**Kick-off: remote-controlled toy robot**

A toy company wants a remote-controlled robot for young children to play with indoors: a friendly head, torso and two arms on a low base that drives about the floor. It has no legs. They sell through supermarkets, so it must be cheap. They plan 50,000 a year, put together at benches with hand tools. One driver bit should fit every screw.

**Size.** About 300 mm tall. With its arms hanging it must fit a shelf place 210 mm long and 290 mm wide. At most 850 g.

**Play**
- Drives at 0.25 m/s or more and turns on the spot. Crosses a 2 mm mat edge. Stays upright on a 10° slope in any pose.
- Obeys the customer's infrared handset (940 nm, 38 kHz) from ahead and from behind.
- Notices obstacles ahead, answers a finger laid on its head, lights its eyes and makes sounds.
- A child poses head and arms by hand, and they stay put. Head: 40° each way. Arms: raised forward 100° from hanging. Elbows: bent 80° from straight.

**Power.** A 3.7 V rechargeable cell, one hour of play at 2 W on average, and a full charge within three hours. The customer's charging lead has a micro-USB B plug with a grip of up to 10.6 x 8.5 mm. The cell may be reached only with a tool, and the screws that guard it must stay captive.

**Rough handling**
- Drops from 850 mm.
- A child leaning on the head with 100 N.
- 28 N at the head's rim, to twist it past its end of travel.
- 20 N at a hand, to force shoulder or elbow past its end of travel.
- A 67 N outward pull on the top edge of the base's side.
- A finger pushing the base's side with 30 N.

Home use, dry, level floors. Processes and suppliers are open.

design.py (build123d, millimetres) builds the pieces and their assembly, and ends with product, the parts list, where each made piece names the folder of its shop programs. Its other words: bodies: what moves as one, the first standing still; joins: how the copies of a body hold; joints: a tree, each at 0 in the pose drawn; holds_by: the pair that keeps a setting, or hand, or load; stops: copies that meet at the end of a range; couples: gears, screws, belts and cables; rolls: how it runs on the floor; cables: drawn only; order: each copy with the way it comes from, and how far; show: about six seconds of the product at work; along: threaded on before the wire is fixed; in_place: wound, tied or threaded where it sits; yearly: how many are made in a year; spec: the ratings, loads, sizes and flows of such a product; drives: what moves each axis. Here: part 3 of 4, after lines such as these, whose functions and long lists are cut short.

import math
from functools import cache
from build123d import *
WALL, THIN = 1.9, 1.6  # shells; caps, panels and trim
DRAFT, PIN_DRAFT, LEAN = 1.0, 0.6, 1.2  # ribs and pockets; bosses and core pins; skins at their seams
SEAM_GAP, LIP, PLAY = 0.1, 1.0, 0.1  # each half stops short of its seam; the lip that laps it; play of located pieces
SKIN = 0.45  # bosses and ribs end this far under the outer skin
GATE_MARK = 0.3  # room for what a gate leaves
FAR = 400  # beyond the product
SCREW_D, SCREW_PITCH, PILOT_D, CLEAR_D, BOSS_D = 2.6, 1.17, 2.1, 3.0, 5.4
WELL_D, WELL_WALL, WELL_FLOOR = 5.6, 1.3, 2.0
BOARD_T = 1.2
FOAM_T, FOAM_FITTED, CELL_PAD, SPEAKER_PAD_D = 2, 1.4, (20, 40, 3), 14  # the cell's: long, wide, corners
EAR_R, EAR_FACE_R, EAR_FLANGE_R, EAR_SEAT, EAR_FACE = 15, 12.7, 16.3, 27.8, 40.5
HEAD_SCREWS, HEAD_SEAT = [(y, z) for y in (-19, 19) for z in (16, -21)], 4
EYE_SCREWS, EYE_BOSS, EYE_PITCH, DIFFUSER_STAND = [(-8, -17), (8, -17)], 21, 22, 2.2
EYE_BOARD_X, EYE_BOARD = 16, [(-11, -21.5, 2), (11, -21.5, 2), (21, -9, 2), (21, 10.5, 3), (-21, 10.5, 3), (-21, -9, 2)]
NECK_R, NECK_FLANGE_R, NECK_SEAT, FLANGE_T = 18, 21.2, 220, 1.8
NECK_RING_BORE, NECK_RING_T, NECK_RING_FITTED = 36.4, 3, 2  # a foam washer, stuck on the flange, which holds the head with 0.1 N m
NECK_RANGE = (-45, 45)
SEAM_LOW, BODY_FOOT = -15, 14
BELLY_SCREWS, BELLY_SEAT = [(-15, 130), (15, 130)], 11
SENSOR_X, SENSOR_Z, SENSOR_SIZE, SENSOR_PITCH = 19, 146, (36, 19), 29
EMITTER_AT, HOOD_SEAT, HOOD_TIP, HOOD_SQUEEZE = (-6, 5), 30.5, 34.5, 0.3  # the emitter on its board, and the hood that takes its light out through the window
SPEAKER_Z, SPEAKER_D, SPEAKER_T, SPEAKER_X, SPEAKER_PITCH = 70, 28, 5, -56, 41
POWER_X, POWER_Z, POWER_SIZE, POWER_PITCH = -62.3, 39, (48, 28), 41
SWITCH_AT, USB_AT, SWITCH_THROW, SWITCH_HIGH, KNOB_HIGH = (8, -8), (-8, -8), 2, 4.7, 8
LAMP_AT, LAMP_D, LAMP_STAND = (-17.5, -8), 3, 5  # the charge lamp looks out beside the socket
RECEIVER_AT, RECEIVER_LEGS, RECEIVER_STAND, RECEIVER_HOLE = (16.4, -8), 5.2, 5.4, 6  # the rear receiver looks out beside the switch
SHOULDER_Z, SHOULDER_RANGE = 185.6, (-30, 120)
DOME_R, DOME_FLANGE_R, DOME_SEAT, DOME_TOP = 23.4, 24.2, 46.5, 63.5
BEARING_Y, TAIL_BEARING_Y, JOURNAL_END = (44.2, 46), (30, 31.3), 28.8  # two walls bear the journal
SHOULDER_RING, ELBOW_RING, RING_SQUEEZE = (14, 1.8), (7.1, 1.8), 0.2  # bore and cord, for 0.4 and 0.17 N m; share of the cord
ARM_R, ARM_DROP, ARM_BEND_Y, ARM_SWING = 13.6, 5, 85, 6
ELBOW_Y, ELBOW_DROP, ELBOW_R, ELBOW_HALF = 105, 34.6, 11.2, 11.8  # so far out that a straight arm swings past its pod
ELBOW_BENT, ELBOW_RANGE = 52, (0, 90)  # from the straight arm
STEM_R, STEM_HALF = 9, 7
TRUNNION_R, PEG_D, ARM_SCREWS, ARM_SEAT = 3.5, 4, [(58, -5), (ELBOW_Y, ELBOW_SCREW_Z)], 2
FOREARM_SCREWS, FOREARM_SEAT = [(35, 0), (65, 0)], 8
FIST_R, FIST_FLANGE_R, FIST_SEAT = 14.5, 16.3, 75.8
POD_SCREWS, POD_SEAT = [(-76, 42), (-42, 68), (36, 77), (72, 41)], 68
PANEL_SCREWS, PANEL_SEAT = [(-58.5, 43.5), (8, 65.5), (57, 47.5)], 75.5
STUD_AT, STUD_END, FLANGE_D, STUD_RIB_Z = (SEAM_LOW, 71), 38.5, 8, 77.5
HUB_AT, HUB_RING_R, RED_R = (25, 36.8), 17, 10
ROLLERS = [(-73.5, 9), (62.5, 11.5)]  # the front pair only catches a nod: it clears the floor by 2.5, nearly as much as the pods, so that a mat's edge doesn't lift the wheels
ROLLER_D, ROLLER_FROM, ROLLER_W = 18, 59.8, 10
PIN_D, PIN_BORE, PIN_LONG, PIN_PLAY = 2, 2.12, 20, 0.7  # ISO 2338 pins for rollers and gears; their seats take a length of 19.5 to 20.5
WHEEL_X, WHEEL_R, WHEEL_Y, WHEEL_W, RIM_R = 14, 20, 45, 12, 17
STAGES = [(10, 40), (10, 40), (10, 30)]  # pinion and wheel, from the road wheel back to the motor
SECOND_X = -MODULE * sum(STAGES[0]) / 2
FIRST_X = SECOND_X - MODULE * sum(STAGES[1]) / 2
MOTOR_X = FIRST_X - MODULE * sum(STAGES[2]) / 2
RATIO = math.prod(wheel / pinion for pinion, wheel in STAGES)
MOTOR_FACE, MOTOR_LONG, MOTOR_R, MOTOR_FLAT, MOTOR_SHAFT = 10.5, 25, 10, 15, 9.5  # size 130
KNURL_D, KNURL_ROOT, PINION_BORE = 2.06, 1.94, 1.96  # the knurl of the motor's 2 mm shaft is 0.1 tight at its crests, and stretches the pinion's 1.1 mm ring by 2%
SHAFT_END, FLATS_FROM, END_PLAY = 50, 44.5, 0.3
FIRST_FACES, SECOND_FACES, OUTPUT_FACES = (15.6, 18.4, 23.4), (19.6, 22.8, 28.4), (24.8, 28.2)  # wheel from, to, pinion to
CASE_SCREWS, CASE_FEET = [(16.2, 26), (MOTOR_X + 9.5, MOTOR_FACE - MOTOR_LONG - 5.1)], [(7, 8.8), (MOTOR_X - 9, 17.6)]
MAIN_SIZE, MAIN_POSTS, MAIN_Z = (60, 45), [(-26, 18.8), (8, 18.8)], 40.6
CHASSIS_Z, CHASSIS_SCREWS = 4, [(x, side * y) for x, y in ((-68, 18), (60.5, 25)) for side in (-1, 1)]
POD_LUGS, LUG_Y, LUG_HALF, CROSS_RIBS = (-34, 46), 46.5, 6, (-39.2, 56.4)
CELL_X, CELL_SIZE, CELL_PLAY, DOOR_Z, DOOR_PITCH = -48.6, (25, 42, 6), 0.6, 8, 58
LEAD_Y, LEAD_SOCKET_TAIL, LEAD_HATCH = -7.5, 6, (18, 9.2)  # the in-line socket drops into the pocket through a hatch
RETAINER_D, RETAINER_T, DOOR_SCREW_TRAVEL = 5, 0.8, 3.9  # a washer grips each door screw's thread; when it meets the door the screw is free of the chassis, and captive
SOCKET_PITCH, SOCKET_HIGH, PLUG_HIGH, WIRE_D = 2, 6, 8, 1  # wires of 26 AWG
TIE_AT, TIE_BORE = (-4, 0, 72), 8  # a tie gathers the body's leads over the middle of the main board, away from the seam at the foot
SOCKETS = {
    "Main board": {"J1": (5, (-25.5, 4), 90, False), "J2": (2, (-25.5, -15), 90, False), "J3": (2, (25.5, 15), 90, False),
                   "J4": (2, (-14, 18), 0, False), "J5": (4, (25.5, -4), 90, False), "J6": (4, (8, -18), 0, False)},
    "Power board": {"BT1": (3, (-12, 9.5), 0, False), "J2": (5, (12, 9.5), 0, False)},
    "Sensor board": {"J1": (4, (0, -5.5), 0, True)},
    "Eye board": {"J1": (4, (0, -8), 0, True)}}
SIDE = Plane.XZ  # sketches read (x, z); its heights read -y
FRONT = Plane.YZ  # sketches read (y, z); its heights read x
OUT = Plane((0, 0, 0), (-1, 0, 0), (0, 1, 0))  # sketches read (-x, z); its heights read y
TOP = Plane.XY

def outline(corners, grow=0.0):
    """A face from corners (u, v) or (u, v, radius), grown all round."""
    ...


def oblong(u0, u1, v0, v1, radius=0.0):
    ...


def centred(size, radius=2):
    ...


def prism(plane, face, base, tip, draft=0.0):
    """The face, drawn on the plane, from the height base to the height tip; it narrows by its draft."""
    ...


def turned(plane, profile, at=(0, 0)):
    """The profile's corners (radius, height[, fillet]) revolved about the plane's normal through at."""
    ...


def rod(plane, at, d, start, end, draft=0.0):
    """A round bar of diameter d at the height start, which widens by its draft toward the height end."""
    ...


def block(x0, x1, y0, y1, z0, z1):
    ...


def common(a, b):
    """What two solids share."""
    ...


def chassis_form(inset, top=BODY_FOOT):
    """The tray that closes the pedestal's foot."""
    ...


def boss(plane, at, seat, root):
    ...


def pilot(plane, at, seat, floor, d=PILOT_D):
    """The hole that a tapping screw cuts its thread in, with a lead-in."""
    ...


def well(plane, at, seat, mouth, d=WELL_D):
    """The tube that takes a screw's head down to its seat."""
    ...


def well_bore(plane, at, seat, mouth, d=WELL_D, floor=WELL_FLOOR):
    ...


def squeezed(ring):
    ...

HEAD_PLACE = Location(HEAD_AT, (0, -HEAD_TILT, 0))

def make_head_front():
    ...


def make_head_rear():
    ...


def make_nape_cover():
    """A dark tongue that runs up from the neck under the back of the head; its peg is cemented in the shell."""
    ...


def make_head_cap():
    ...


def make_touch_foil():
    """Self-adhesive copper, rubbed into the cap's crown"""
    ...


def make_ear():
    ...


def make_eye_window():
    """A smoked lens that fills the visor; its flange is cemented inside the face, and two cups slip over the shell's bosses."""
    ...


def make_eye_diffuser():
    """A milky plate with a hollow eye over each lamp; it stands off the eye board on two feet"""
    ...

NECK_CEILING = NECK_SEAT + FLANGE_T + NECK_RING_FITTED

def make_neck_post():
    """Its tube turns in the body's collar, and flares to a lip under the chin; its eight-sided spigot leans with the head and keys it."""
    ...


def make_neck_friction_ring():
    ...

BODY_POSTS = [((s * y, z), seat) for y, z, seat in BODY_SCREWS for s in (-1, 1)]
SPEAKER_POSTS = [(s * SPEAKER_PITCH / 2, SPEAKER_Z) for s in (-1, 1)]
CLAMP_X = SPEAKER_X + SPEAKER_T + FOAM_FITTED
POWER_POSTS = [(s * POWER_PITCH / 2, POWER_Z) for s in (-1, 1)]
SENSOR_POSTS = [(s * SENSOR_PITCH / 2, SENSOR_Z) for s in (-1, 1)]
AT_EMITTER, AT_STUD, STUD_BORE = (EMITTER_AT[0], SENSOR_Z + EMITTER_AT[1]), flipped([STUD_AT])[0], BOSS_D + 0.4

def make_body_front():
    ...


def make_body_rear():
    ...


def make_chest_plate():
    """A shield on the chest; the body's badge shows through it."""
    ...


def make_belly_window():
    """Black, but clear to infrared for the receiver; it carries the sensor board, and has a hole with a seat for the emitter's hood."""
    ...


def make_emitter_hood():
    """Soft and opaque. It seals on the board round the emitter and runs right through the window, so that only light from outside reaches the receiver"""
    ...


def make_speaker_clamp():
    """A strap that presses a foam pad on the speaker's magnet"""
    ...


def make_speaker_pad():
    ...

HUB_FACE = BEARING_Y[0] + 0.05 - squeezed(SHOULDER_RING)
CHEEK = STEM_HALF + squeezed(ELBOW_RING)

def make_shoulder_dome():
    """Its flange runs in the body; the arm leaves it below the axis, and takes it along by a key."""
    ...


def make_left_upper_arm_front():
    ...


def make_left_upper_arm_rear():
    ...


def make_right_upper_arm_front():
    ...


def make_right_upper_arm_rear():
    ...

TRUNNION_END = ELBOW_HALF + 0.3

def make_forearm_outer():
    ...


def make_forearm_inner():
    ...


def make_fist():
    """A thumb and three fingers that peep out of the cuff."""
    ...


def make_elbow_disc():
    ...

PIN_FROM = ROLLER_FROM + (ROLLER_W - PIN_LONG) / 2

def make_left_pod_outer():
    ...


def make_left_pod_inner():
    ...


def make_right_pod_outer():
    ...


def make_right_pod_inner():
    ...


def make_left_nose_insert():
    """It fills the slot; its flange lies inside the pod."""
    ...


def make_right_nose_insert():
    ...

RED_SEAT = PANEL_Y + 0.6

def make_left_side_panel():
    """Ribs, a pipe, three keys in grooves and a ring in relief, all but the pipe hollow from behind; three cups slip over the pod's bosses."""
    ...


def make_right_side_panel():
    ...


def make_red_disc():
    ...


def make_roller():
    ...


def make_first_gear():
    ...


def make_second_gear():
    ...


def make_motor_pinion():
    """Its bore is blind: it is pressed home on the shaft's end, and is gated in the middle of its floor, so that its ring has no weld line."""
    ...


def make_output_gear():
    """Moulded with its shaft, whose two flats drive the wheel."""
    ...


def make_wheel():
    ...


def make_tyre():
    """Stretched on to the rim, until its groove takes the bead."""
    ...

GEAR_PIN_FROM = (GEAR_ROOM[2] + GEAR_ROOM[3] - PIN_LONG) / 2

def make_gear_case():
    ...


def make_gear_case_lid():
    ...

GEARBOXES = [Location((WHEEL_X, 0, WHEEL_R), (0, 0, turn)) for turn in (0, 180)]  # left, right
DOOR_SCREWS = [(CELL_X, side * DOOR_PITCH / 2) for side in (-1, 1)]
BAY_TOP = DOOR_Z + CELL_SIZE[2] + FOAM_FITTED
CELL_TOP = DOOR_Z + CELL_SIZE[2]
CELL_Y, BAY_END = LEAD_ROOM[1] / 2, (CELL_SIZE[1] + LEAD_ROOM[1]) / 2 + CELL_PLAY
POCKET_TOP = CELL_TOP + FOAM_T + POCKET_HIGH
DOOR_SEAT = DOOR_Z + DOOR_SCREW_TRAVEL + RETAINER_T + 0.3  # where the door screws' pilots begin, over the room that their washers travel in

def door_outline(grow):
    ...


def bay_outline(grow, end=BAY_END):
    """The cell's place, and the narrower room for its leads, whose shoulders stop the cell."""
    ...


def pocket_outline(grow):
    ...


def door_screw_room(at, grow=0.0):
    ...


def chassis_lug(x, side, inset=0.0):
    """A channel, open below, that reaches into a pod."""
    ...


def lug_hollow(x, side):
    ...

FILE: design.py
def make_chassis():
    posts = [(WHEEL_X + way * x, way * y) for x, y in CASE_FEET for way in (1, -1)]
    lugs, floor, seat = [(x, side) for x in POD_LUGS for side in (-1, 1)], CHASSIS_Z + WALL, WHEEL_R - WELL_FLOOR
    clip = chassis_form(SKIN, BODY_FOOT + 1)
    with BuildPart() as chassis:
        add(chassis_form(0))
        add([chassis_lug(*lug) for lug in lugs])
        add(chassis_form(WALL, BODY_FOOT + 1), mode=Mode.SUBTRACT)
        add([common(well(TOP, at, BODY_FOOT, CHASSIS_Z + 1), clip) for at in CHASSIS_SCREWS])
        add([boss(TOP, at, seat, floor - 0.5) for at in posts])
        # Ribs that stiffen the floor, and rise inside the body's foot to locate it
        for x in (-12, 40):
            for side in (-1, 1):
                rib = prism(TOP, oblong(x - 0.8, x + 0.8, *sorted((side * 32.5, side * 42))), floor - 0.5, BODY_FOOT + 1.5, PIN_DRAFT)
                add([common(rib, clip).cut(block(-FAR, FAR, -FAR, FAR, BODY_FOOT - 0.5, FAR)), common(rib, chassis_form(WALL + 0.2, BODY_FOOT + 2))])
        # Cross ribs tie the sides beside the lugs; they dip under the motors
        dip = outline([(-45, BODY_FOOT - 0.6), (-24, BODY_FOOT - 0.6), (-21, 10.4), (21, 10.4), (24, BODY_FOOT - 0.6), (45, BODY_FOOT - 0.6), (45, 20), (-45, 20)])
        add([common(prism(TOP, oblong(x - 0.8, x + 0.8, -42, 42), floor - 0.5, BODY_FOOT, PIN_DRAFT).cut(prism(FRONT, dip, x - 2, x + 2)), clip) for x in CROSS_RIBS])
        # The cell's bay, the pocket for its leads and plug, and the recess for its door
        add(prism(TOP, pocket_outline(1.5), BAY_TOP + 0.5, POCKET_TOP + THIN, DRAFT))
        add([prism(TOP, door_outline(1.8), floor - 0.5, DOOR_Z + THIN, DRAFT), prism(TOP, bay_outline(1.5), DOOR_Z, BAY_TOP + THIN, DRAFT)])
        add([solid for at in DOOR_SCREWS for solid in (door_screw_room(at, WELL_WALL), boss(TOP, at, DOOR_SEAT + 7.5, DOOR_SEAT))])
        add([prism(TOP, door_outline(0.3), CHASSIS_Z - 1, DOOR_Z, DRAFT), prism(TOP, bay_outline(0), DOOR_Z - 0.5, BAY_TOP, DRAFT)], mode=Mode.SUBTRACT)
        hatch = prism(TOP, Pos(CELL_X + 2.5, LEAD_Y) * outline(centred(LEAD_HATCH, 1)), POCKET_TOP + THIN + 1, POCKET_TOP - 0.5, DRAFT)
        add([prism(TOP, pocket_outline(0), BAY_TOP - 0.5, POCKET_TOP, DRAFT), hatch], mode=Mode.SUBTRACT)
        add([cut for at in DOOR_SCREWS for cut in (door_screw_room(at), pilot(TOP, at, DOOR_SEAT, DOOR_SEAT + 8))], mode=Mode.SUBTRACT)
        add([pilot(TOP, at, seat, floor) for at in posts] + [well_bore(TOP, at, BODY_FOOT, CHASSIS_Z - 1) for at in CHASSIS_SCREWS], mode=Mode.SUBTRACT)
        add([lug_hollow(*lug) for lug in lugs], mode=Mode.SUBTRACT)
        add([rod(TOP, (x, side * LUG_Y), CLEAR_D, BODY_FOOT - 3, BODY_FOOT + 1) for x, side in lugs], mode=Mode.SUBTRACT)
    return chassis.part


def make_cell_door():
    with BuildPart() as door:
        add(prism(TOP, Pos(-CELL_X, 0) * door_outline(PLAY - GATE_MARK), 0, -THIN, DRAFT))
        with GridLocations(0, DOOR_PITCH, 1, 2):
            Hole(CLEAR_D / 2)
    return door.part


def make_cell_pad():
    with BuildPart() as foam:
        with BuildSketch():
            RectangleRounded(*CELL_PAD)
        extrude(amount=FOAM_T)
    return foam.part


# ---------------------------------------------------------------- Boards, drawn bare

BOARDS = {  # outline, screw holes
    "Main board": (centred(MAIN_SIZE), [(s * x, s * y) for x, y in MAIN_POSTS for s in (1, -1)]),
    "Power board": (centred(POWER_SIZE), [(s * POWER_PITCH / 2, 0) for s in (-1, 1)]),
    "Sensor board": (centred(SENSOR_SIZE), [(s * SENSOR_PITCH / 2, 0) for s in (-1, 1)]),
    "Eye board": (EYE_BOARD, EYE_SCREWS)}


def bare_board(name):
    with BuildPart() as board:
        with BuildSketch():
            add(outline(BOARDS[name][0]))
            with Locations(*BOARDS[name][1]):
                Circle(CLEAR_D / 2, mode=Mode.SUBTRACT)
        extrude(amount=BOARD_T)
    return board.part


def make_main_board():
    return bare_board("Main board")


def make_power_board():
    return bare_board("Power board")


def make_sensor_board():
    return bare_board("Sensor board")


def make_eye_board():
    return bare_board("Eye board")


# ---------------------------------------------------------------- Bought parts

def make_screw(length):
    """Pan-head tapping screw with a cross recess."""
    r = SCREW_D / 2
    with BuildPart() as screw:
        add(turned(TOP, [(0, -length), (0.25, -length), (r, 2.08 - length), (r, 0), (2.45, 0), (2.45, 1.25), (1.65, 2.16), (0, 2.16)]))
        with Locations((0, 0, 2.16)):
            Box(2.6, 0.6, 2, mode=Mode.SUBTRACT)
            Box(0.6, 2.6, 2, mode=Mode.SUBTRACT)
    return screw.part


def make_flanged_screw(length):
    """The same screw with a washer pressed on its head."""
    with BuildPart() as screw:
        add(make_screw(length))
        Cylinder(FLANGE_D / 2, 0.8, align=(Align.CENTER, Align.CENTER, Align.MIN))
    return screw.part


def make_retainer():
    """A nylon washer, drawn with the thread that its screw presses into it."""
    with BuildPart() as washer:
        Cylinder(RETAINER_D / 2, RETAINER_T, align=(Align.CENTER, Align.CENTER, Align.MIN))
        Hole(SCREW_D / 2)
    return washer.part


def make_pin():
    with BuildPart() as pin:
        Cylinder(PIN_D / 2, PIN_LONG, align=(Align.CENTER, Align.CENTER, Align.MIN))
        chamfer(pin.edges().filter_by(GeomType.CIRCLE), 0.2)
    return pin.part


def make_ring(bore, cord):
    with BuildPart() as ring:
        Torus((bore + cord) / 2, cord / 2)
    return ring.part


def make_motor():
    """The can of a size 130 motor, with its two solder tags."""
    with BuildPart() as motor:
        with BuildSketch():
            Circle(MOTOR_R)
            Rectangle(2 * MOTOR_R, MOTOR_FLAT, mode=Mode.INTERSECT)
        extrude(amount=-MOTOR_LONG)
        add([rod(TOP, (0, 0), 6, 0, 1.6), rod(TOP, (0, 0), 10, -MOTOR_LONG, -MOTOR_LONG - 2)])
        add([block(x - 0.8, x + 0.8, MOTOR_FLAT / 2 - 0.5, MOTOR_FLAT / 2 + 2, 3 - MOTOR_LONG, 3.4 - MOTOR_LONG) for x in (-4, 4)])
        add(rod(TOP, (0, 0), 2.06, -MOTOR_LONG, 2), mode=Mode.SUBTRACT)
    return motor.part


def make_motor_shaft():
    """With a straight knurl under the pinion."""
    crests = [tuple(Vector((KNURL_ROOT if k % 2 else KNURL_D) / 2, 0).rotate(Axis.Z, 15 * k))[:2] for k in range(24)]
    with BuildPart() as shaft:
        add(rod(TOP, (0, 0), 2, 0.05 - MOTOR_LONG, MOTOR_SHAFT))
        add(prism(TOP, outline(crests), MOTOR_SHAFT - 3.9, MOTOR_SHAFT - 0.4))
    return shaft.part


def make_cell():
    with BuildPart() as cell:
        Box(*CELL_SIZE, align=(Align.CENTER, Align.CENTER, Align.MIN))
        fillet(cell.edges().filter_by(Axis.Y), 1.5)
    return cell.part


def make_speaker():
    r = SPEAKER_D / 2
    with BuildPart() as speaker:
        add(turned(TOP, [(0, 0.6), (4, 1.2), (r - 1.6, 0.4), (r - 1.6, 0), (r, 0), (r, 2.4), (7.5, 2.8), (7.5, SPEAKER_T), (0, SPEAKER_T)]))
    return speaker.part


def make_switch():
    """The body of an upright slide switch."""
    with BuildPart() as switch:
        Box(8.6, 4.4, SWITCH_HIGH, align=(Align.CENTER, Align.CENTER, Align.MIN))
        add(block(-1 - SWITCH_THROW / 2, 1 + SWITCH_THROW / 2, -1.05, 1.05, 2.7, 5), mode=Mode.SUBTRACT)
    return switch.part


def make_switch_knob():
    with BuildPart() as knob:
        add(block(-1, 1, -1, 1, 2.75, SWITCH_HIGH + KNOB_HIGH))
    return knob.part


def make_usb_socket():
    """Micro-USB B, upright."""
    mouth = [(-3.45, -0.2), (-2.7, -0.92), (2.7, -0.92), (3.45, -0.2), (3.45, 0.92), (-3.45, 0.92)]
    with BuildPart() as socket:
        add(prism(TOP, outline(mouth, 0.3), 0, 7.2))
        add(prism(TOP, outline(mouth), 3.5, 8), mode=Mode.SUBTRACT)
        add(block(-2.5, 2.5, 0, 0.6, 3, 6.4))
    return socket.part


def make_charge_lamp():
    """A 3 mm lamp on its spacer."""
    r = LAMP_D / 2
    with BuildPart() as lamp:
        add(turned(TOP, [(0, 0), (r + 0.4, 0), (r + 0.4, LAMP_STAND + 1), (r, LAMP_STAND + 1), (r, LAMP_STAND + 5.2, r - 0.1), (0, LAMP_STAND + 5.2)]))
    return lamp.part


def make_rear_receiver():
    """About its lens, lying on its back over the board, on three bent legs."""
    with BuildPart() as receiver:
        add(block(-4.2, 2.75, -2.5, 2.5, RECEIVER_STAND, RECEIVER_STAND + 2.8))
        with Locations((0, 0, RECEIVER_STAND + 2.8)):
            Sphere(2)
        for y in (-2.54, 0, 2.54):
            add([block(-RECEIVER_LEGS, -4, y - 0.2, y + 0.2, RECEIVER_STAND + 1, RECEIVER_STAND + 1.4), block(-RECEIVER_LEGS - 0.2, 0.2 - RECEIVER_LEGS, y - 0.2, y + 0.2, 0, RECEIVER_STAND + 1.4)])
    return receiver.part


def make_cable_tie():
    with BuildPart() as tie:
        Cylinder(TIE_BORE / 2 + 1, 2.5)
        with Locations((TIE_BORE / 2 + 2, 0)):
            Box(3.5, 4.5, 4.5)
        Hole(TIE_BORE / 2)
    return tie.part


def make_socket(pins, tail=0):
    """JST PH header, with the slot that keys its plug; an in-line socket has a tail for its crimped contacts."""
    half = (pins - 1) * SOCKET_PITCH / 2 + 1.95
    with BuildPart() as socket:
        add(block(-half, half, -2.8, 1.7, -tail, SOCKET_HIGH))
        add([block(0.5 - half, half - 0.5, -2.3, 1.2, 1.5, 7), block(-0.6, 0.6, 1, 2, 1.5, 7)], mode=Mode.SUBTRACT)
    return socket.part


def make_plug(pins):
    """JST PH housing; it grips the header's shroud by 0.03 a side."""
    half = (pins - 1) * SOCKET_PITCH / 2 + 1.95
    with BuildPart() as plug:
        add([block(0.47 - half, half - 0.47, -2.3, 1.2, 1.5, SOCKET_HIGH), block(-0.55, 0.55, 1, 1.7, 1.5, SOCKET_HIGH), block(-half, half, -2.8, 1.7, SOCKET_HIGH, PLUG_HIGH)])
    return plug.part


# ---------------------------------------------------------------- Places

def on(plane, height=0.0, at=(0, 0)):
    """A piece that stands on the plane at that height."""
    return plane.location * Pos(*at, height)


def driven(plane, at, head, way):
    """A screw whose head bears at that height, and whose shank points that way along the plane's normal."""
    return on(plane, head, at) * Rot(180 * (way > 0), 0, 0)


def outward(side, y=0.0, at=(0, 0)):
    """A piece that faces out to the left (side 1) or right, at (x, z)."""
    return on(OUT, y, (-at[0], at[1])) if side > 0 else on(SIDE, y, at)


def inward(side, y, at):
    return outward(side, y, at) * Rot(180, 0, 0)


SIDES = (1, -1)  # left, right: the order of all paired copies
ARM_PLACE = Location((0, 0, SHOULDER_Z), (0, -ARM_SWING, 0))
ELBOWS = {side: ARM_PLACE * Location((0, side * ELBOW_Y, -ELBOW_DROP), (0, 90 - ELBOW_BENT, 0)) for side in SIDES}
FOREARMS = [ELBOWS[side] * Rot(180 * (side < 0), 0, 0) for side in SIDES]
BOARD_PLACES = {"Main board": Pos(WHEEL_X, 0, MAIN_Z), "Power board": on(FRONT, POWER_X, (0, POWER_Z)),
                "Sensor board": on(FRONT, SENSOR_X - BOARD_T, (0, SENSOR_Z)), "Eye board": HEAD_PLACE * on(FRONT, EYE_BOARD_X - BOARD_T)}
UNDER_POWER = BOARD_PLACES["Power board"] * Rot(0, 180, 0)
SWITCH_PLACE = UNDER_POWER * Pos(-SWITCH_AT[0], SWITCH_AT[1])
SOCKET_PLACES = {(board, ref): BOARD_PLACES[board] * Pos(*at, 0 if back else BOARD_T) * Rot(0, 180 * back, 0) * Rot(0, 0, angle)
                 for board in SOCKETS for ref, (_, at, angle, back) in SOCKETS[board].items()}
SOCKETS_OF = {pins: [key for key in SOCKET_PLACES if SOCKETS[key[0]][key[1]][0] == pins] for pins in (2, 3, 4, 5)}
CELL_PLUG_PLACE = Plane((CELL_X + 0.5, LEAD_Y, CELL_TOP + FOAM_T + 2.8), (0, -1, 0), (-1, 0, 0)).location
ROLLER_PLACES = [(side, at) for at in ROLLERS for side in SIDES]

if __name__ == "__main__":
    screw_8, screw_12, flanged_screw, retainer = make_screw(8), make_screw(12), make_flanged_screw(8), make_retainer()
    ear, dome, elbow_disc, red_disc, roller = make_ear(), make_shoulder_dome(), make_elbow_disc(), make_red_disc(), make_roller()
    forearm_outer, forearm_inner, fist = make_forearm_outer(), make_forearm_inner(), make_fist()
    gear_case, gear_case_lid, motor, motor_shaft, motor_pinion = make_gear_case(), make_gear_case_lid(), make_motor(), make_motor_shaft(), make_motor_pinion()
    first_gear, second_gear, output_gear, wheel, tyre = make_first_gear(), make_second_gear(), make_output_gear(), make_wheel(), make_tyre()
    pin, shoulder_ring, elbow_ring = make_pin(), make_ring(*SHOULDER_RING), make_ring(*ELBOW_RING)
    sockets, plugs = {pins: make_socket(pins) for pins in SOCKETS_OF}, {pins: make_plug(pins) for pins in SOCKETS_OF}
    assembly = Compound(children=[
        Pos() * make_chassis(),  # Chassis-1
        Pos(CELL_X, CELL_Y, CELL_TOP) * make_cell_pad(),  # Cell pad-1
        Pos(CELL_X, CELL_Y, DOOR_Z) * make_cell(),  # Cell-1
        CELL_PLUG_PLACE * plugs[3],  # Cell plug-1
        CELL_PLUG_PLACE * make_socket(3, LEAD_SOCKET_TAIL),  # Lead socket-1
        Pos(CELL_X, 0, DOOR_Z) * make_cell_door(),  # Cell door-1
        *[driven(TOP, at, DOOR_Z - THIN, 1) * screw_12 for at in DOOR_SCREWS],  # Door screw
        *[on(TOP, DOOR_Z + DOOR_SCREW_TRAVEL, at) * retainer for at in DOOR_SCREWS],  # Door screw retainer
        *[box * gear_case for box in GEARBOXES],  # Gear case
        *[box * gear_case_lid for box in GEARBOXES],  # Gear case lid
        *[box * outward(1, MOTOR_FACE, (MOTOR_X, 0)) * motor for box in GEARBOXES],  # Motor

        *[box * outward(1, MOTOR_FACE, (MOTOR_X, 0)) * motor_shaft for box in GEARBOXES],  # Motor shaft
        *[box * outward(1, FIRST_FACES[0], (MOTOR_X, 0)) * motor_pinion for box in GEARBOXES],  # Motor pinion
        *[box * outward(1, 0, (FIRST_X, 0)) * first_gear for box in GEARBOXES],  # First gear
        *[box * outward(1, 0, (SECOND_X, 0)) * second_gear for box in GEARBOXES],  # Second gear
        *[box * outward(1) * output_gear for box in GEARBOXES],  # Output gear
        *[box * outward(1, GEAR_PIN_FROM, (x, 0)) * pin for box in GEARBOXES for x in (FIRST_X, SECOND_X)],  # Gear pin
        *[box * driven(TOP, at, 3, -1) * screw_8 for box in GEARBOXES for at in CASE_SCREWS],  # Lid screw
        *[box * driven(TOP, at, 0, -1) * screw_8 for box in GEARBOXES for at in CASE_FEET],  # Gearbox screw
        *[box * outward(1, WHEEL_Y) * wheel for box in GEARBOXES],  # Wheel
        *[box * outward(1, WHEEL_Y) * tyre for box in GEARBOXES],  # Tyre
        *[box * outward(1, SHAFT_END + WELL_FLOOR) * screw_12 for box in GEARBOXES],  # Wheel screw
        BOARD_PLACES["Main board"] * make_main_board(),  # Main board-1
        *[box * driven(TOP, at, MAIN_Z - WHEEL_R + BOARD_T, -1) * screw_8 for box in GEARBOXES for at in MAIN_POSTS],  # Main board screw
        Pos() * make_left_pod_outer(),  # Left pod outer-1
        Pos() * make_left_pod_inner(),  # Left pod inner-1
        Pos() * make_left_side_panel(),  # Left side panel-1
        Pos() * make_left_nose_insert(),  # Left nose insert-1
        Pos() * make_right_pod_outer(),  # Right pod outer-1
        Pos() * make_right_pod_inner(),  # Right pod inner-1
        Pos() * make_right_side_panel(),  # Right side panel-1
        Pos() * make_right_nose_insert(),  # Right nose insert-1
        *[outward(side, RED_SEAT, HUB_AT) * red_disc for side in SIDES],  # Red disc
        *[inward(side, PANEL_SEAT - THIN, at) * screw_8 for side in SIDES for at in PANEL_SCREWS],  # Panel screw
        *[inward(side, POD_SEAT - WELL_FLOOR, at) * screw_8 for side in SIDES for at in POD_SCREWS],  # Pod screw
        *[outward(side, ROLLER_FROM, at) * roller for side, at in ROLLER_PLACES],  # Roller
        *[outward(side, PIN_FROM, at) * pin for side, at in ROLLER_PLACES],  # Roller pin
        *[driven(TOP, (x, side * LUG_Y), BODY_FOOT - WELL_FLOOR, 1) * screw_8 for side in SIDES for x in POD_LUGS],  # Lug screw
        *[inward(side, STUD_END, STUD_AT) * flanged_screw for side in SIDES],  # Stud screw
        Pos() * make_body_front(),  # Body front-1
        Pos() * make_body_rear(),  # Body rear-1
        *[driven(FRONT, at, seat - WELL_FLOOR, 1) * screw_8 for at, seat in BODY_POSTS],  # Body screw
        *[driven(TOP, at, BODY_FOOT - WELL_FLOOR, 1) * screw_8 for at in CHASSIS_SCREWS],  # Chassis screw
        Pos() * make_chest_plate(),  # Chest plate-1
        Pos() * make_belly_window(),  # Belly window-1
        *[driven(FRONT, at, BELLY_SEAT - WELL_FLOOR, 1) * screw_8 for at in BELLY_SCREWS],  # Belly screw
        on(FRONT, SENSOR_X - HOOD_SQUEEZE, AT_EMITTER) * make_emitter_hood(),  # Emitter hood-1
        BOARD_PLACES["Sensor board"] * make_sensor_board(),  # Sensor board-1
        *[driven(FRONT, at, SENSOR_X - BOARD_T, 1) * screw_8 for at in SENSOR_POSTS],  # Sensor board screw
        on(FRONT, SPEAKER_X, (0, SPEAKER_Z)) * make_speaker(),  # Speaker-1
        on(FRONT, CLAMP_X - FOAM_T, (0, SPEAKER_Z)) * make_speaker_pad(),  # Speaker pad-1
        on(FRONT, CLAMP_X, (0, SPEAKER_Z)) * make_speaker_clamp(),  # Speaker clamp-1
        *[driven(FRONT, at, CLAMP_X + WELL_FLOOR, -1) * screw_8 for at in SPEAKER_POSTS],  # Speaker screw
        BOARD_PLACES["Power board"] * make_power_board(),  # Power board-1
        *[driven(FRONT, at, POWER_X + BOARD_T, -1) * screw_8 for at in POWER_POSTS],  # Power board screw
        SWITCH_PLACE * make_switch(),  # Power switch-1
        SWITCH_PLACE * Pos(SWITCH_THROW / 2, 0) * make_switch_knob(),  # Switch knob-1
        UNDER_POWER * Pos(-USB_AT[0], USB_AT[1]) * make_usb_socket(),  # USB socket-1
        UNDER_POWER * Pos(-LAMP_AT[0], LAMP_AT[1]) * make_charge_lamp(),  # Charge lamp-1
        UNDER_POWER * Pos(-RECEIVER_AT[0], RECEIVER_AT[1]) * make_rear_receiver(),  # Rear receiver-1
        Pos(*TIE_AT) * make_cable_tie(),  # Cable tie-1
        Pos(0, 0, NECK_SEAT) * make_neck_post(),  # Neck post-1
        Pos(0, 0, NECK_CEILING - (NECK_RING_FITTED + NECK_RING_T) / 2) * make_neck_friction_ring(),  # Neck friction ring-1
        HEAD_PLACE * make_head_front(),  # Head front-1
        HEAD_PLACE * make_head_rear(),  # Head rear-1
        HEAD_PLACE * make_nape_cover(),  # Nape cover-1
        HEAD_PLACE * make_head_cap(),  # Head cap-1
        HEAD_PLACE * make_touch_foil(),  # Touch foil-1
        *[HEAD_PLACE * outward(side, EAR_SEAT) * ear for side in SIDES],  # Ear
        HEAD_PLACE * make_eye_window(),  # Eye window-1
        HEAD_PLACE * on(FRONT, EYE_BOARD_X) * make_eye_diffuser(),  # Eye diffuser-1
        BOARD_PLACES["Eye board"] * make_eye_board(),  # Eye board-1
        *[HEAD_PLACE * driven(FRONT, at, EYE_BOARD_X - BOARD_T, 1) * screw_12 for at in EYE_SCREWS],  # Eye screw
        *[HEAD_PLACE * driven(FRONT, at, HEAD_SEAT - WELL_FLOOR, 1) * screw_8 for at in HEAD_SCREWS],  # Head screw
        ARM_PLACE * make_left_upper_arm_front(),  # Left upper arm front-1
        ARM_PLACE * make_left_upper_arm_rear(),  # Left upper arm rear-1
        ARM_PLACE * make_right_upper_arm_front(),  # Right upper arm front-1
        ARM_PLACE * make_right_upper_arm_rear(),  # Right upper arm rear-1
        *[ARM_PLACE * driven(FRONT, (side * y, z), ARM_SEAT - WELL_FLOOR, 1) * screw_8 for side in SIDES for y, z in ARM_SCREWS],  # Upper arm screw
        *[ARM_PLACE * outward(side, DOME_SEAT) * dome for side in SIDES],  # Shoulder dome
        *[ARM_PLACE * outward(side, HUB_FACE + squeezed(SHOULDER_RING) / 2) * shoulder_ring for side in SIDES],  # Shoulder friction ring
        *[place * forearm_outer for place in FOREARMS],  # Forearm outer
        *[place * forearm_inner for place in FOREARMS],  # Forearm inner
        *[ELBOWS[side] * on(FRONT, FIST_SEAT) * fist for side in SIDES],  # Fist
        *[place * inward(1, FOREARM_SEAT - WELL_FLOOR, at) * screw_8 for place in FOREARMS for at in FOREARM_SCREWS],  # Forearm screw
        *[place * outward(side, (STEM_HALF + CHEEK) / 2) * elbow_ring for place in FOREARMS for side in SIDES],  # Elbow friction ring
        *[place * outward(side, TRUNNION_END) * elbow_disc for place in FOREARMS for side in SIDES],  # Elbow disc
        *[SOCKET_PLACES[key] * sockets[2] for key in SOCKETS_OF[2]],  # Socket 2P
        *[SOCKET_PLACES[key] * sockets[3] for key in SOCKETS_OF[3]],  # Socket 3P
        *[SOCKET_PLACES[key] * sockets[4] for key in SOCKETS_OF[4]],  # Socket 4P
        *[SOCKET_PLACES[key] * sockets[5] for key in SOCKETS_OF[5]],  # Socket 5P
        *[SOCKET_PLACES[key] * plugs[2] for key in SOCKETS_OF[2]],  # Plug 2P
        *[SOCKET_PLACES[key] * plugs[3] for key in SOCKETS_OF[3]],  # Plug 3P
        *[SOCKET_PLACES[key] * plugs[4] for key in SOCKETS_OF[4]],  # Plug 4P
        *[SOCKET_PLACES[key] * plugs[5] for key in SOCKETS_OF[5]],  # Plug 5P
    ])


# ---------------------------------------------------------------- The product

def xyz(vector):
    return [round(v, 3) for v in vector]


def point(place, *local):
    return xyz((place * Pos(*local)).position)


def way(place, *local):
    return xyz((place * Pos(*local)).position - place.position)


def copies(name, count, set_number=1):
    """The first count copies of a piece, or a later set of as many."""
    return [f"{name}-{(set_number - 1) * count + k + 1}" for k in range(count)]


def connector(kind, board, ref):
    pins = SOCKETS[board][ref][0]
    return f"{kind} {pins}P-{SOCKETS_OF[pins].index((board, ref)) + 1}"


def connectors(kind, board):
    return [connector(kind, board, ref) for ref in SOCKETS[board]]


def made(name, material, finish):
    return {"folder": name.lower().replace(" ", "_"), "material": material, "finish": finish}


def put(what, direction=None, travel=30):
    names = [what] if isinstance(what, str) else list(what)
    return {"put": names, "from": list(direction), "travel": travel} if direction else {"put": names}


def group(name, *steps):
    return {"group": name, "steps": list(steps)}


def back(direction):
    return [-v for v in direction]


UP, DOWN, AHEAD, ASTERN = [0, 0, 1], [0, 0, -1], [1, 0, 0], [-1, 0, 0]
HANDS = (("left", 1, 1), ("right", -1, 2))  # name, side, number of its copies
FACE_WAY, CROWN_WAY, ARM_WAY = way(HEAD_PLACE, 1, 0, 0), way(HEAD_PLACE, 0, 0, 1), way(ARM_PLACE, 1, 0, 0)


def connect(kind, board):
    """A board's sockets are soldered on, or its leads' plugs pushed in."""
    return put(connectors(kind, board), way(SOCKET_PLACES[board, min(SOCKETS[board])], 0, 0, 1), 10)


def board_steps(board):
    return [put(f"{board}-1"), connect("Socket", board), connect("Plug", board)]


def drive_steps(hand, side, n):
    out, (first_pin, second_pin) = [0, side, 0], copies("Gear pin", 2, n)
    return [
        group(f"{hand} motor", put([f"Motor-{n}", f"Motor shaft-{n}"]), put(f"Motor pinion-{n}", out, 10)),
        group(f"{hand} gears", put(f"Second gear-{n}"), put(f"First gear-{n}", back(out), 20), put(f"Output gear-{n}", out, 20),
              put([first_pin, second_pin], out, 20), put(f"@{hand} motor", back(out), 15)),
        group(f"{hand} wheel", put(f"Wheel-{n}"), put(f"Tyre-{n}", out, 15)),
        group(f"{hand} drive", put(f"Gear case-{n}"), put(f"@{hand} gears", UP), put(f"Gear case lid-{n}", UP), put(copies("Lid screw", 2, n), UP, 20),
              put(f"@{hand} wheel", out, 15), put(f"Wheel screw-{n}", out, 15))]


def pod_steps(hand, side, n):
    inboard, name = [0, -side, 0], hand.title()
    return [
        group(f"{hand} panel", put(f"{name} side panel-1"), put(f"Red disc-{n}", inboard, 15)),
        group(f"{hand} pod", put(f"{name} pod outer-1"), put(f"@{hand} panel", inboard, 35), put(copies("Panel screw", 3, n), inboard), put(f"{name} nose insert-1", inboard),
              put([f"Roller pin-{n}", f"Roller pin-{n + 2}"], inboard), put([f"Roller-{n}", f"Roller-{n + 2}"], inboard),
              put(f"{name} pod inner-1", inboard), put(copies("Pod screw", 4, n), inboard, 40), put(f"Stud screw-{n}", inboard, 15))]


def arm_steps(hand, side, n):
    out, name = [0, side, 0], hand.title()
    rings, discs = copies("Elbow friction ring", 2, n), copies("Elbow disc", 2, n)
    return [
        group(f"{hand} forearm", put(f"Forearm outer-{n}"), put(f"Fist-{n}", back(out), 25), put(f"Forearm inner-{n}", back(out)), put(copies("Forearm screw", 2, n), back(out), 45),
              put(rings[0], out, 10), put(rings[1], back(out), 10)),
        group(f"{hand} arm", put(f"{name} upper arm rear-1"), put(f"@{hand} forearm", ARM_WAY),
              {"put": [f"{name} upper arm front-1"], "path": [way(ARM_PLACE, 4.8, 0, 0), way(ARM_PLACE, 14, 0, 30)]},
              put(copies("Upper arm screw", 2, n), back(ARM_WAY), 25), put(discs[0], out, 10), put(discs[1], back(out), 10),
              put(f"Shoulder dome-{n}", back(out), 45),
              # The ring is hooked over the stop lug first, and then rolled over the hub, which stretches it by a third
              put(f"Shoulder friction ring-{n}", back(out), 20))]


def lead(colour, d, *stops):
    """A wire or a bundle through stops (body, place); it leaves the first and meets the last along the ways given with them."""
    places = [Vector(*stop[1]) for stop in stops]
    ways = [stop[2] if len(stop) > 2 else xyz((places[k + 1] - places[k - 1]).normalized()) for k, stop in enumerate(stops)]
    return {"d": d, "finish": f"{colour} plastic", "through": [[stop[0], xyz(stop[1]), xyz(direction)] for stop, direction in zip(stops, ways)]}


def plugged(board, ref, sense, pin=0.0):
    """A lead's end at a plug, which it leaves (sense 1) or enters."""
    place = SOCKET_PLACES[board, ref]
    return "head" if board == "Eye board" else "frame", point(place, pin * SOCKET_PITCH, -0.55, PLUG_HIGH), way(place, 0, 0, sense)


def in_frame(*places):
    return [("frame", place) for place in places]


def tied(x, y):
    """A lead's place in the cable tie, which it passes downward."""
    return "frame", (TIE_AT[0] + x, TIE_AT[1] + y, TIE_AT[2]), DOWN


def harness(colours, start, places, end):
    """One wire for each pin, side by side. start: a socket, or a place and a way; end: a socket; the row turns on its way as the two sockets ask."""
    row = lambda key: Vector(*way(SOCKET_PLACES[key], 1, 0, 0)) if key in SOCKET_PLACES else Vector(0, 1, 0)
    turn = -row(start).get_signed_angle(row(end))
    wires = []
    for k, colour in enumerate(colours.split()):
        pin = k - (len(colours.split()) - 1) / 2
        aside = lambda place, share: Vector(*place) + row(start).rotate(Axis.Z, turn * share ** 2) * (pin * (WIRE_D + 0.1))
        first = plugged(*start, 1, pin) if start in SOCKET_PLACES else ("frame", aside(start[0], 0), start[1])
        wires.append(lead(colour, WIRE_D, first, *((body, aside(place, (n + 1) / len(places)), *heading) for n, (body, place, *heading) in enumerate(places)), plugged(*end, -1, pin)))
    return wires


def cell_lead(colour, pin):
    """Out of the cell's end, up through the leads' room, and in a loop through the pocket to the plug."""
    x, y, z, aside = CELL_X + 4, CELL_Y - CELL_SIZE[1] / 2, CELL_TOP + FOAM_T, pin * (WIRE_D + 0.1)
    return lead(colour, WIRE_D, ("frame", (x + aside, y, DOOR_Z + CELL_SIZE[2] / 2), [0, -1, 0]), ("frame", (x + aside, y - 4, z - 0.5), UP),
                ("frame", (x + aside, y, z + 4), [0, 1, 0]), ("frame", (x - 4, y + 4.5 + aside, z + 4), ASTERN), ("frame", (x - 11, y + 2 - aside, z + 3), ASTERN),
                ("frame", (x - 15, y + 6.5 - pin, z + 2.5 + aside), [0, 1, 0]), ("frame", point(CELL_PLUG_PLACE, pin * SOCKET_PITCH, -0.55, PLUG_HIGH), AHEAD))


def motor_lead(box, ref, colour, pole):
    tag = MOTOR_X + 4 * pole, MOTOR_FACE - MOTOR_LONG + 3.2
    return lead(colour, WIRE_D, ("frame", point(box, *tag, MOTOR_FLAT / 2 + 2), UP),
                *in_frame(point(box, MOTOR_X - 2 + pole * 1.5, tag[1] - pole, 19), point(box, MOTOR_X - 1, -12.5 - 1.5 * pole, 32), point(box, MOTOR_X + 3.5, -14.5 - pole, 36.5)),
                plugged("Main board", ref, -1, -pole / 2 * (1 if ref == "J2" else -1)))


WHITE, GREY, DARK, RED = "#f1f1f3 plastic", "#77777a plastic", "#343436 plastic", "#c3141c plastic"
SCREWS = {8: ("Lid", "Gearbox", "Panel", "Pod", "Lug", "Body", "Chassis", "Belly", "Speaker", "Head", "Upper arm", "Forearm", "Main board", "Sensor board", "Power board"),
          12: ("Door", "Eye", "Wheel")}  # the wheel's screw forms 10 mm of its own thread, which locks it; the flats take the torque
MOTOR = "DC motor 130, 3 V 0.25 A, 6400 rpm, with knurled shaft and suppression capacitors"
SWITCH = f"slide switch SS-12D07, single pole, {KNOB_HIGH} mm knob, 30 V 0.3 A"
GEAR_AXES = (("second gear", SECOND_X), ("first gear", FIRST_X), ("motor", MOTOR_X))
ROLLER_NAMES = [f"{hand} {end} roller" for end in ("rear", "front") for hand, _, _ in HANDS]

# The controller's program and sounds, the infrared handset and the charging lead are left out
product = {
    "name": "RC interactive toy robot",
    "yearly": 50000,
    "pieces": {
        **{name: made(name, "ABS", WHITE) for name in (
            "Head front", "Head rear", "Body front", "Body rear", "Forearm outer", "Forearm inner", "Chassis", "Cell door", "Gear case", "Gear case lid", "Speaker clamp", "Wheel",
            *(f"{hand} {part}" for hand in ("Left", "Right") for part in ("upper arm front", "upper arm rear", "pod outer", "pod inner")))},
        **{name: made(name, "ABS", GREY) for name in ("Ear", "Shoulder dome", "Elbow disc", "Chest plate", "Left side panel", "Right side panel")},
        **{name: made(name, "ABS", DARK) for name in ("Neck post", "Nape cover", "Fist", "Left nose insert", "Right nose insert")},
        **{name: made(name, "ABS", RED) for name in ("Head cap", "Red disc")},
        **{name: made(name, "PC", "#141416 plastic") for name in ("Eye window", "Belly window")},  # smoked, and clear to infrared
        "Eye diffuser": made("Eye diffuser", "PS", "#f4f6fa plastic"),
        **{name: made(name, "acetal (POM)", "#ecebe4 plastic") for name in ("First gear", "Output gear", "Roller")},
        **{name: made(name, "PA6", "#e6dfc8 plastic") for name in ("Motor pinion", "Second gear")},
        **{name: made(name, "TPE", "black rubber") for name in ("Tyre", "Emitter hood")},  # filled with carbon black, which stops infrared
        **{name: made(name, "foam", "black foam") for name in ("Cell pad", "Speaker pad", "Neck friction ring")},
        **{name: made(name, "FR4", "green plastic") for name in BOARDS},
        **{f"{use} screw": {"bought": f"TAPPING {SCREW_D}x{length}"} for length, uses in SCREWS.items() for use in uses},
        "Stud screw": {"bought": f"washer-head tapping screw PWA {SCREW_D} x 8, washer {FLANGE_D}", "material": "steel", "finish": "zinc steel", "grams": 0.7,
                       "threads": [{"male": True, "d": SCREW_D, "pitch": -SCREW_PITCH, "from": [0, 0, 0], "to": [0, 0, -8]}]},
        "Door screw retainer": {"bought": f"nylon retaining washer for a {SCREW_D} screw, {RETAINER_D} x {RETAINER_T}", "material": "PA6", "finish": "white plastic", "grams": 0.02,
                                "threads": [{"male": False, "d": SCREW_D, "pitch": -SCREW_PITCH, "from": [0, 0, 0], "to": [0, 0, RETAINER_T]}]},
        **{f"{use} pin": {"bought": f"ISO2338 {PIN_D}x{PIN_LONG}"} for use in ("Gear", "Roller")},
        **{f"{joint} friction ring": {"bought": "ORING {}x{}".format(*ring)} for joint, ring in (("Shoulder", SHOULDER_RING), ("Elbow", ELBOW_RING))},
        "Motor": {"bought": MOTOR, "material": "steel", "finish": "zinc steel", "grams": 16},
        "Motor shaft": {"bought": MOTOR, "material": "steel", "finish": "steel", "grams": 0.9},
        "Cell": {"bought": "lithium-polymer battery 602540, 3.7 V 0.6 Ah, with protection circuit, thermistor and 50 mm leads", "finish": "aluminium", "grams": 13},
        "Speaker": {"bought": "speaker 28 mm, 8 ohm 0.5 W", "finish": "black plastic", "grams": 6},
        "Touch foil": {"bought": "self-adhesive copper foil, 28 mm dot", "material": "copper", "finish": "copper", "grams": 0.4},
        "Power switch": {"bought": SWITCH, "finish": "steel", "grams": 0.5},
        "Switch knob": {"bought": SWITCH, "finish": "black plastic", "grams": 0.1},
        "USB socket": {"bought": "micro-USB B receptacle, upright, 5 V", "finish": "steel", "grams": 0.4},
        "Charge lamp": {"bought": f"red LED 3 mm, 2 V 20 mA, on a {LAMP_STAND} mm spacer", "finish": "red plastic", "grams": 0.2},
        "Rear receiver": {"bought": "infrared receiver TSOP38238, 38 kHz, 2.5 to 5.5 V", "finish": "black plastic", "grams": 0.3},
        "Cable tie": {"bought": "nylon cable tie 2.5 x 60", "material": "PA6", "finish": "white plastic", "grams": 0.2},
        "Cell plug": {"bought": "JST PH plug PHR-3 with crimp contacts", "finish": "white plastic", "grams": 0.3},
        "Lead socket": {"bought": "in-line socket for JST PH, 3 pins, with crimp contacts, 2 A", "finish": "#efe9d8 plastic", "grams": 0.4},
        **{f"Socket {pins}P": {"bought": f"JST PH header B{pins}B-PH-K, 2 A", "finish": "#efe9d8 plastic", "grams": 0.1 * pins} for pins in SOCKETS_OF},
        **{f"Plug {pins}P": {"bought": f"JST PH plug PHR-{pins} with crimp contacts", "finish": "white plastic", "grams": 0.1 * pins} for pins in SOCKETS_OF},
    },
    "bodies": {
        "frame": ["Chassis-1"],
        "head": ["Neck post-1", "Neck friction ring-1", "Head front-1", "Head rear-1", "Nape cover-1", "Head cap-1", "Touch foil-1", *copies("Ear", 2), "Eye window-1", "Eye diffuser-1", "Eye board-1",
                 *copies("Eye screw", 2), *copies("Head screw", 4), *connectors("Socket", "Eye board"), *connectors("Plug", "Eye board")],
        **{f"{hand} upper arm": [f"{hand.title()} upper arm front-1", f"{hand.title()} upper arm rear-1", *copies("Upper arm screw", 2, n), f"Shoulder dome-{n}", f"Shoulder friction ring-{n}"]
           for hand, _, n in HANDS},
        **{f"{hand} forearm": [f"Forearm outer-{n}", f"Forearm inner-{n}", f"Fist-{n}", *copies("Forearm screw", 2, n), *copies("Elbow friction ring", 2, n), *copies("Elbow disc", 2, n)]
           for hand, _, n in HANDS},
        **{f"{hand} wheel": [f"Output gear-{n}", f"Wheel-{n}", f"Tyre-{n}", f"Wheel screw-{n}"] for hand, _, n in HANDS},
        **{f"{hand} second gear": [f"Second gear-{n}"] for hand, _, n in HANDS},
        **{f"{hand} first gear": [f"First gear-{n}"] for hand, _, n in HANDS},
        **{f"{hand} motor": [f"Motor shaft-{n}", f"Motor pinion-{n}"] for hand, _, n in HANDS},
        **{name: [f"Roller-{k + 1}"] for k, name in enumerate(ROLLER_NAMES)},
        "switch knob": ["Switch knob-1"],
    },
    "joins": [
        ["Chest plate-1", "Body front-1", "glue"], ["Touch foil-1", "Head cap-1", "glue"], ["Eye window-1", "Head front-1", "glue"],
        ["Nape cover-1", "Head rear-1", "glue"], ["Neck friction ring-1", "Neck post-1", "glue"],
        ["Cell pad-1", "Cell-1", "glue"], ["Speaker pad-1", "Speaker clamp-1", "glue"], ["Lead socket-1", "Cell pad-1", "rests"],
        *([f"{part}-1", "Power board-1", "solder"] for part in ("Power switch", "USB socket", "Charge lamp", "Rear receiver")),
        *([connector("Socket", *key), f"{key[0]}-1", "solder"] for key in SOCKET_PLACES),
        # A plug holds by the bumps of its housing and its sprung contacts, and comes out by hand
        ["Cell plug-1", "Lead socket-1", "press"], *([connector("Plug", *key), connector("Socket", *key), "press"] for key in SOCKET_PLACES),
        # A tyre is stretched over its rim's bead
        *(join for hand, _, n in HANDS for join in (
            [f"Motor pinion-{n}", f"Motor shaft-{n}", "press"], [f"Tyre-{n}", f"Wheel-{n}", "press"],
            [f"Red disc-{n}", f"{hand.title()} side panel-1", "glue"], [f"{hand.title()} nose insert-1", f"{hand.title()} pod outer-1", "glue"],
            [f"Elbow disc-{2 * n - 1}", f"Forearm outer-{n}", "glue"], [f"Elbow disc-{2 * n}", f"Forearm inner-{n}", "glue"])),
    ],
    "joints": [
        *({"name": f"{hand} wheel", "type": "hinge", "on": "frame", "moves": f"{hand} wheel", "at": [WHEEL_X, side * WHEEL_Y, WHEEL_R], "axis": [0, 1, 0]} for hand, side, _ in HANDS),
        *({"name": f"{hand} {name}", "type": "hinge", "on": "frame", "moves": f"{hand} {name}", "at": point(GEARBOXES[n - 1], x, SECOND_FACES[0], 0), "axis": [0, 1, 0]}
          for hand, _, n in HANDS for name, x in GEAR_AXES),
        *({"name": name, "type": "hinge", "on": "frame", "moves": name, "at": [x, side * ROLLER_FROM, z], "axis": [0, 1, 0]} for name, (side, (x, z)) in zip(ROLLER_NAMES, ROLLER_PLACES)),
        {"name": "neck", "type": "hinge", "on": "frame", "moves": "head", "at": [0, 0, NECK_CEILING], "axis": UP, "range": list(NECK_RANGE), "holds_by": ["Neck friction ring-1", "Body front-1"]},
        *({"name": f"{hand} shoulder", "type": "hinge", "on": "frame", "moves": f"{hand} upper arm", "at": [0, side * BEARING_Y[1], SHOULDER_Z], "axis": [0, -1, 0],
           "range": list(SHOULDER_RANGE), "holds_by": [f"Shoulder friction ring-{n}", "Body front-1"]} for hand, side, n in HANDS),
        *({"name": f"{hand} elbow", "type": "hinge", "on": f"{hand} upper arm", "moves": f"{hand} forearm", "at": xyz(ELBOWS[side].position), "axis": [0, -1, 0],
           "range": [end - ELBOW_BENT for end in ELBOW_RANGE], "holds_by": [f"Elbow friction ring-{2 * n - 1}", f"{hand.title()} upper arm front-1"]} for hand, side, n in HANDS),
        {"name": "power switch", "type": "slide", "on": "frame", "moves": "switch knob", "at": point(SWITCH_PLACE, SWITCH_THROW / 2, 0, 4), "axis": [0, 1, 0],
         "range": [0, SWITCH_THROW], "holds_by": ["Switch knob-1", "Power switch-1"]},
    ],
    "stops": [
        *({"joint": "neck", "at": end, "between": ["Neck post-1", "Body front-1"]} for end in NECK_RANGE),
        *({"joint": f"{hand} shoulder", "at": end, "between": [f"{hand.title()} upper arm {half}-1", f"Body {half}-1"]} for hand, _, _ in HANDS for end, half in zip(SHOULDER_RANGE, ("rear", "front"))),
        *({"joint": f"{hand} elbow", "at": end - ELBOW_BENT, "between": [f"Forearm outer-{n}", f"{hand.title()} upper arm {half}-1"]} for hand, _, n in HANDS for end, half in zip(ELBOW_RANGE, ("rear", "front"))),
        *({"joint": "power switch", "at": end, "between": ["Switch knob-1", "Power switch-1"]} for end in (0, SWITCH_THROW)),
    ],
    "couples": [
        {"follows": f"{hand} {follower}", "drive": f"{hand} {driver}", "ratio": -wheel_teeth / pinion_teeth, "between": [f"{small}-{n}", f"{large}-{n}"]}
        for hand, _, n in HANDS for (pinion_teeth, wheel_teeth), follower, driver, small, large in zip(
            STAGES, ("second gear", "first gear", "motor"), ("wheel", "second gear", "first gear"), ("Second gear", "First gear", "Motor pinion"), ("Output gear", "Second gear", "First gear"))],
    # The controller pulses the motors to 3 V. Each gives 0.76 mN m at 6400 rpm and 2.4 at its bridge's limit of 0.6 A; the three stages pass on 65%
    "drives": [{"joint": f"{hand} wheel", "by": [f"Motor-{n}", f"Motor shaft-{n}"], "rated": round(0.00076 * RATIO * 0.65, 3), "peak": round(0.0024 * RATIO * 0.65, 3),
                "speed": round(6400 * 6 / RATIO), "brake": False} for hand, _, n in HANDS],
    "rolls": {"along": AHEAD, "wheels": [["left wheel", "Tyre-1"], ["right wheel", "Tyre-2"], [ROLLER_NAMES[0], "Roller-1"], [ROLLER_NAMES[1], "Roller-2"]]},
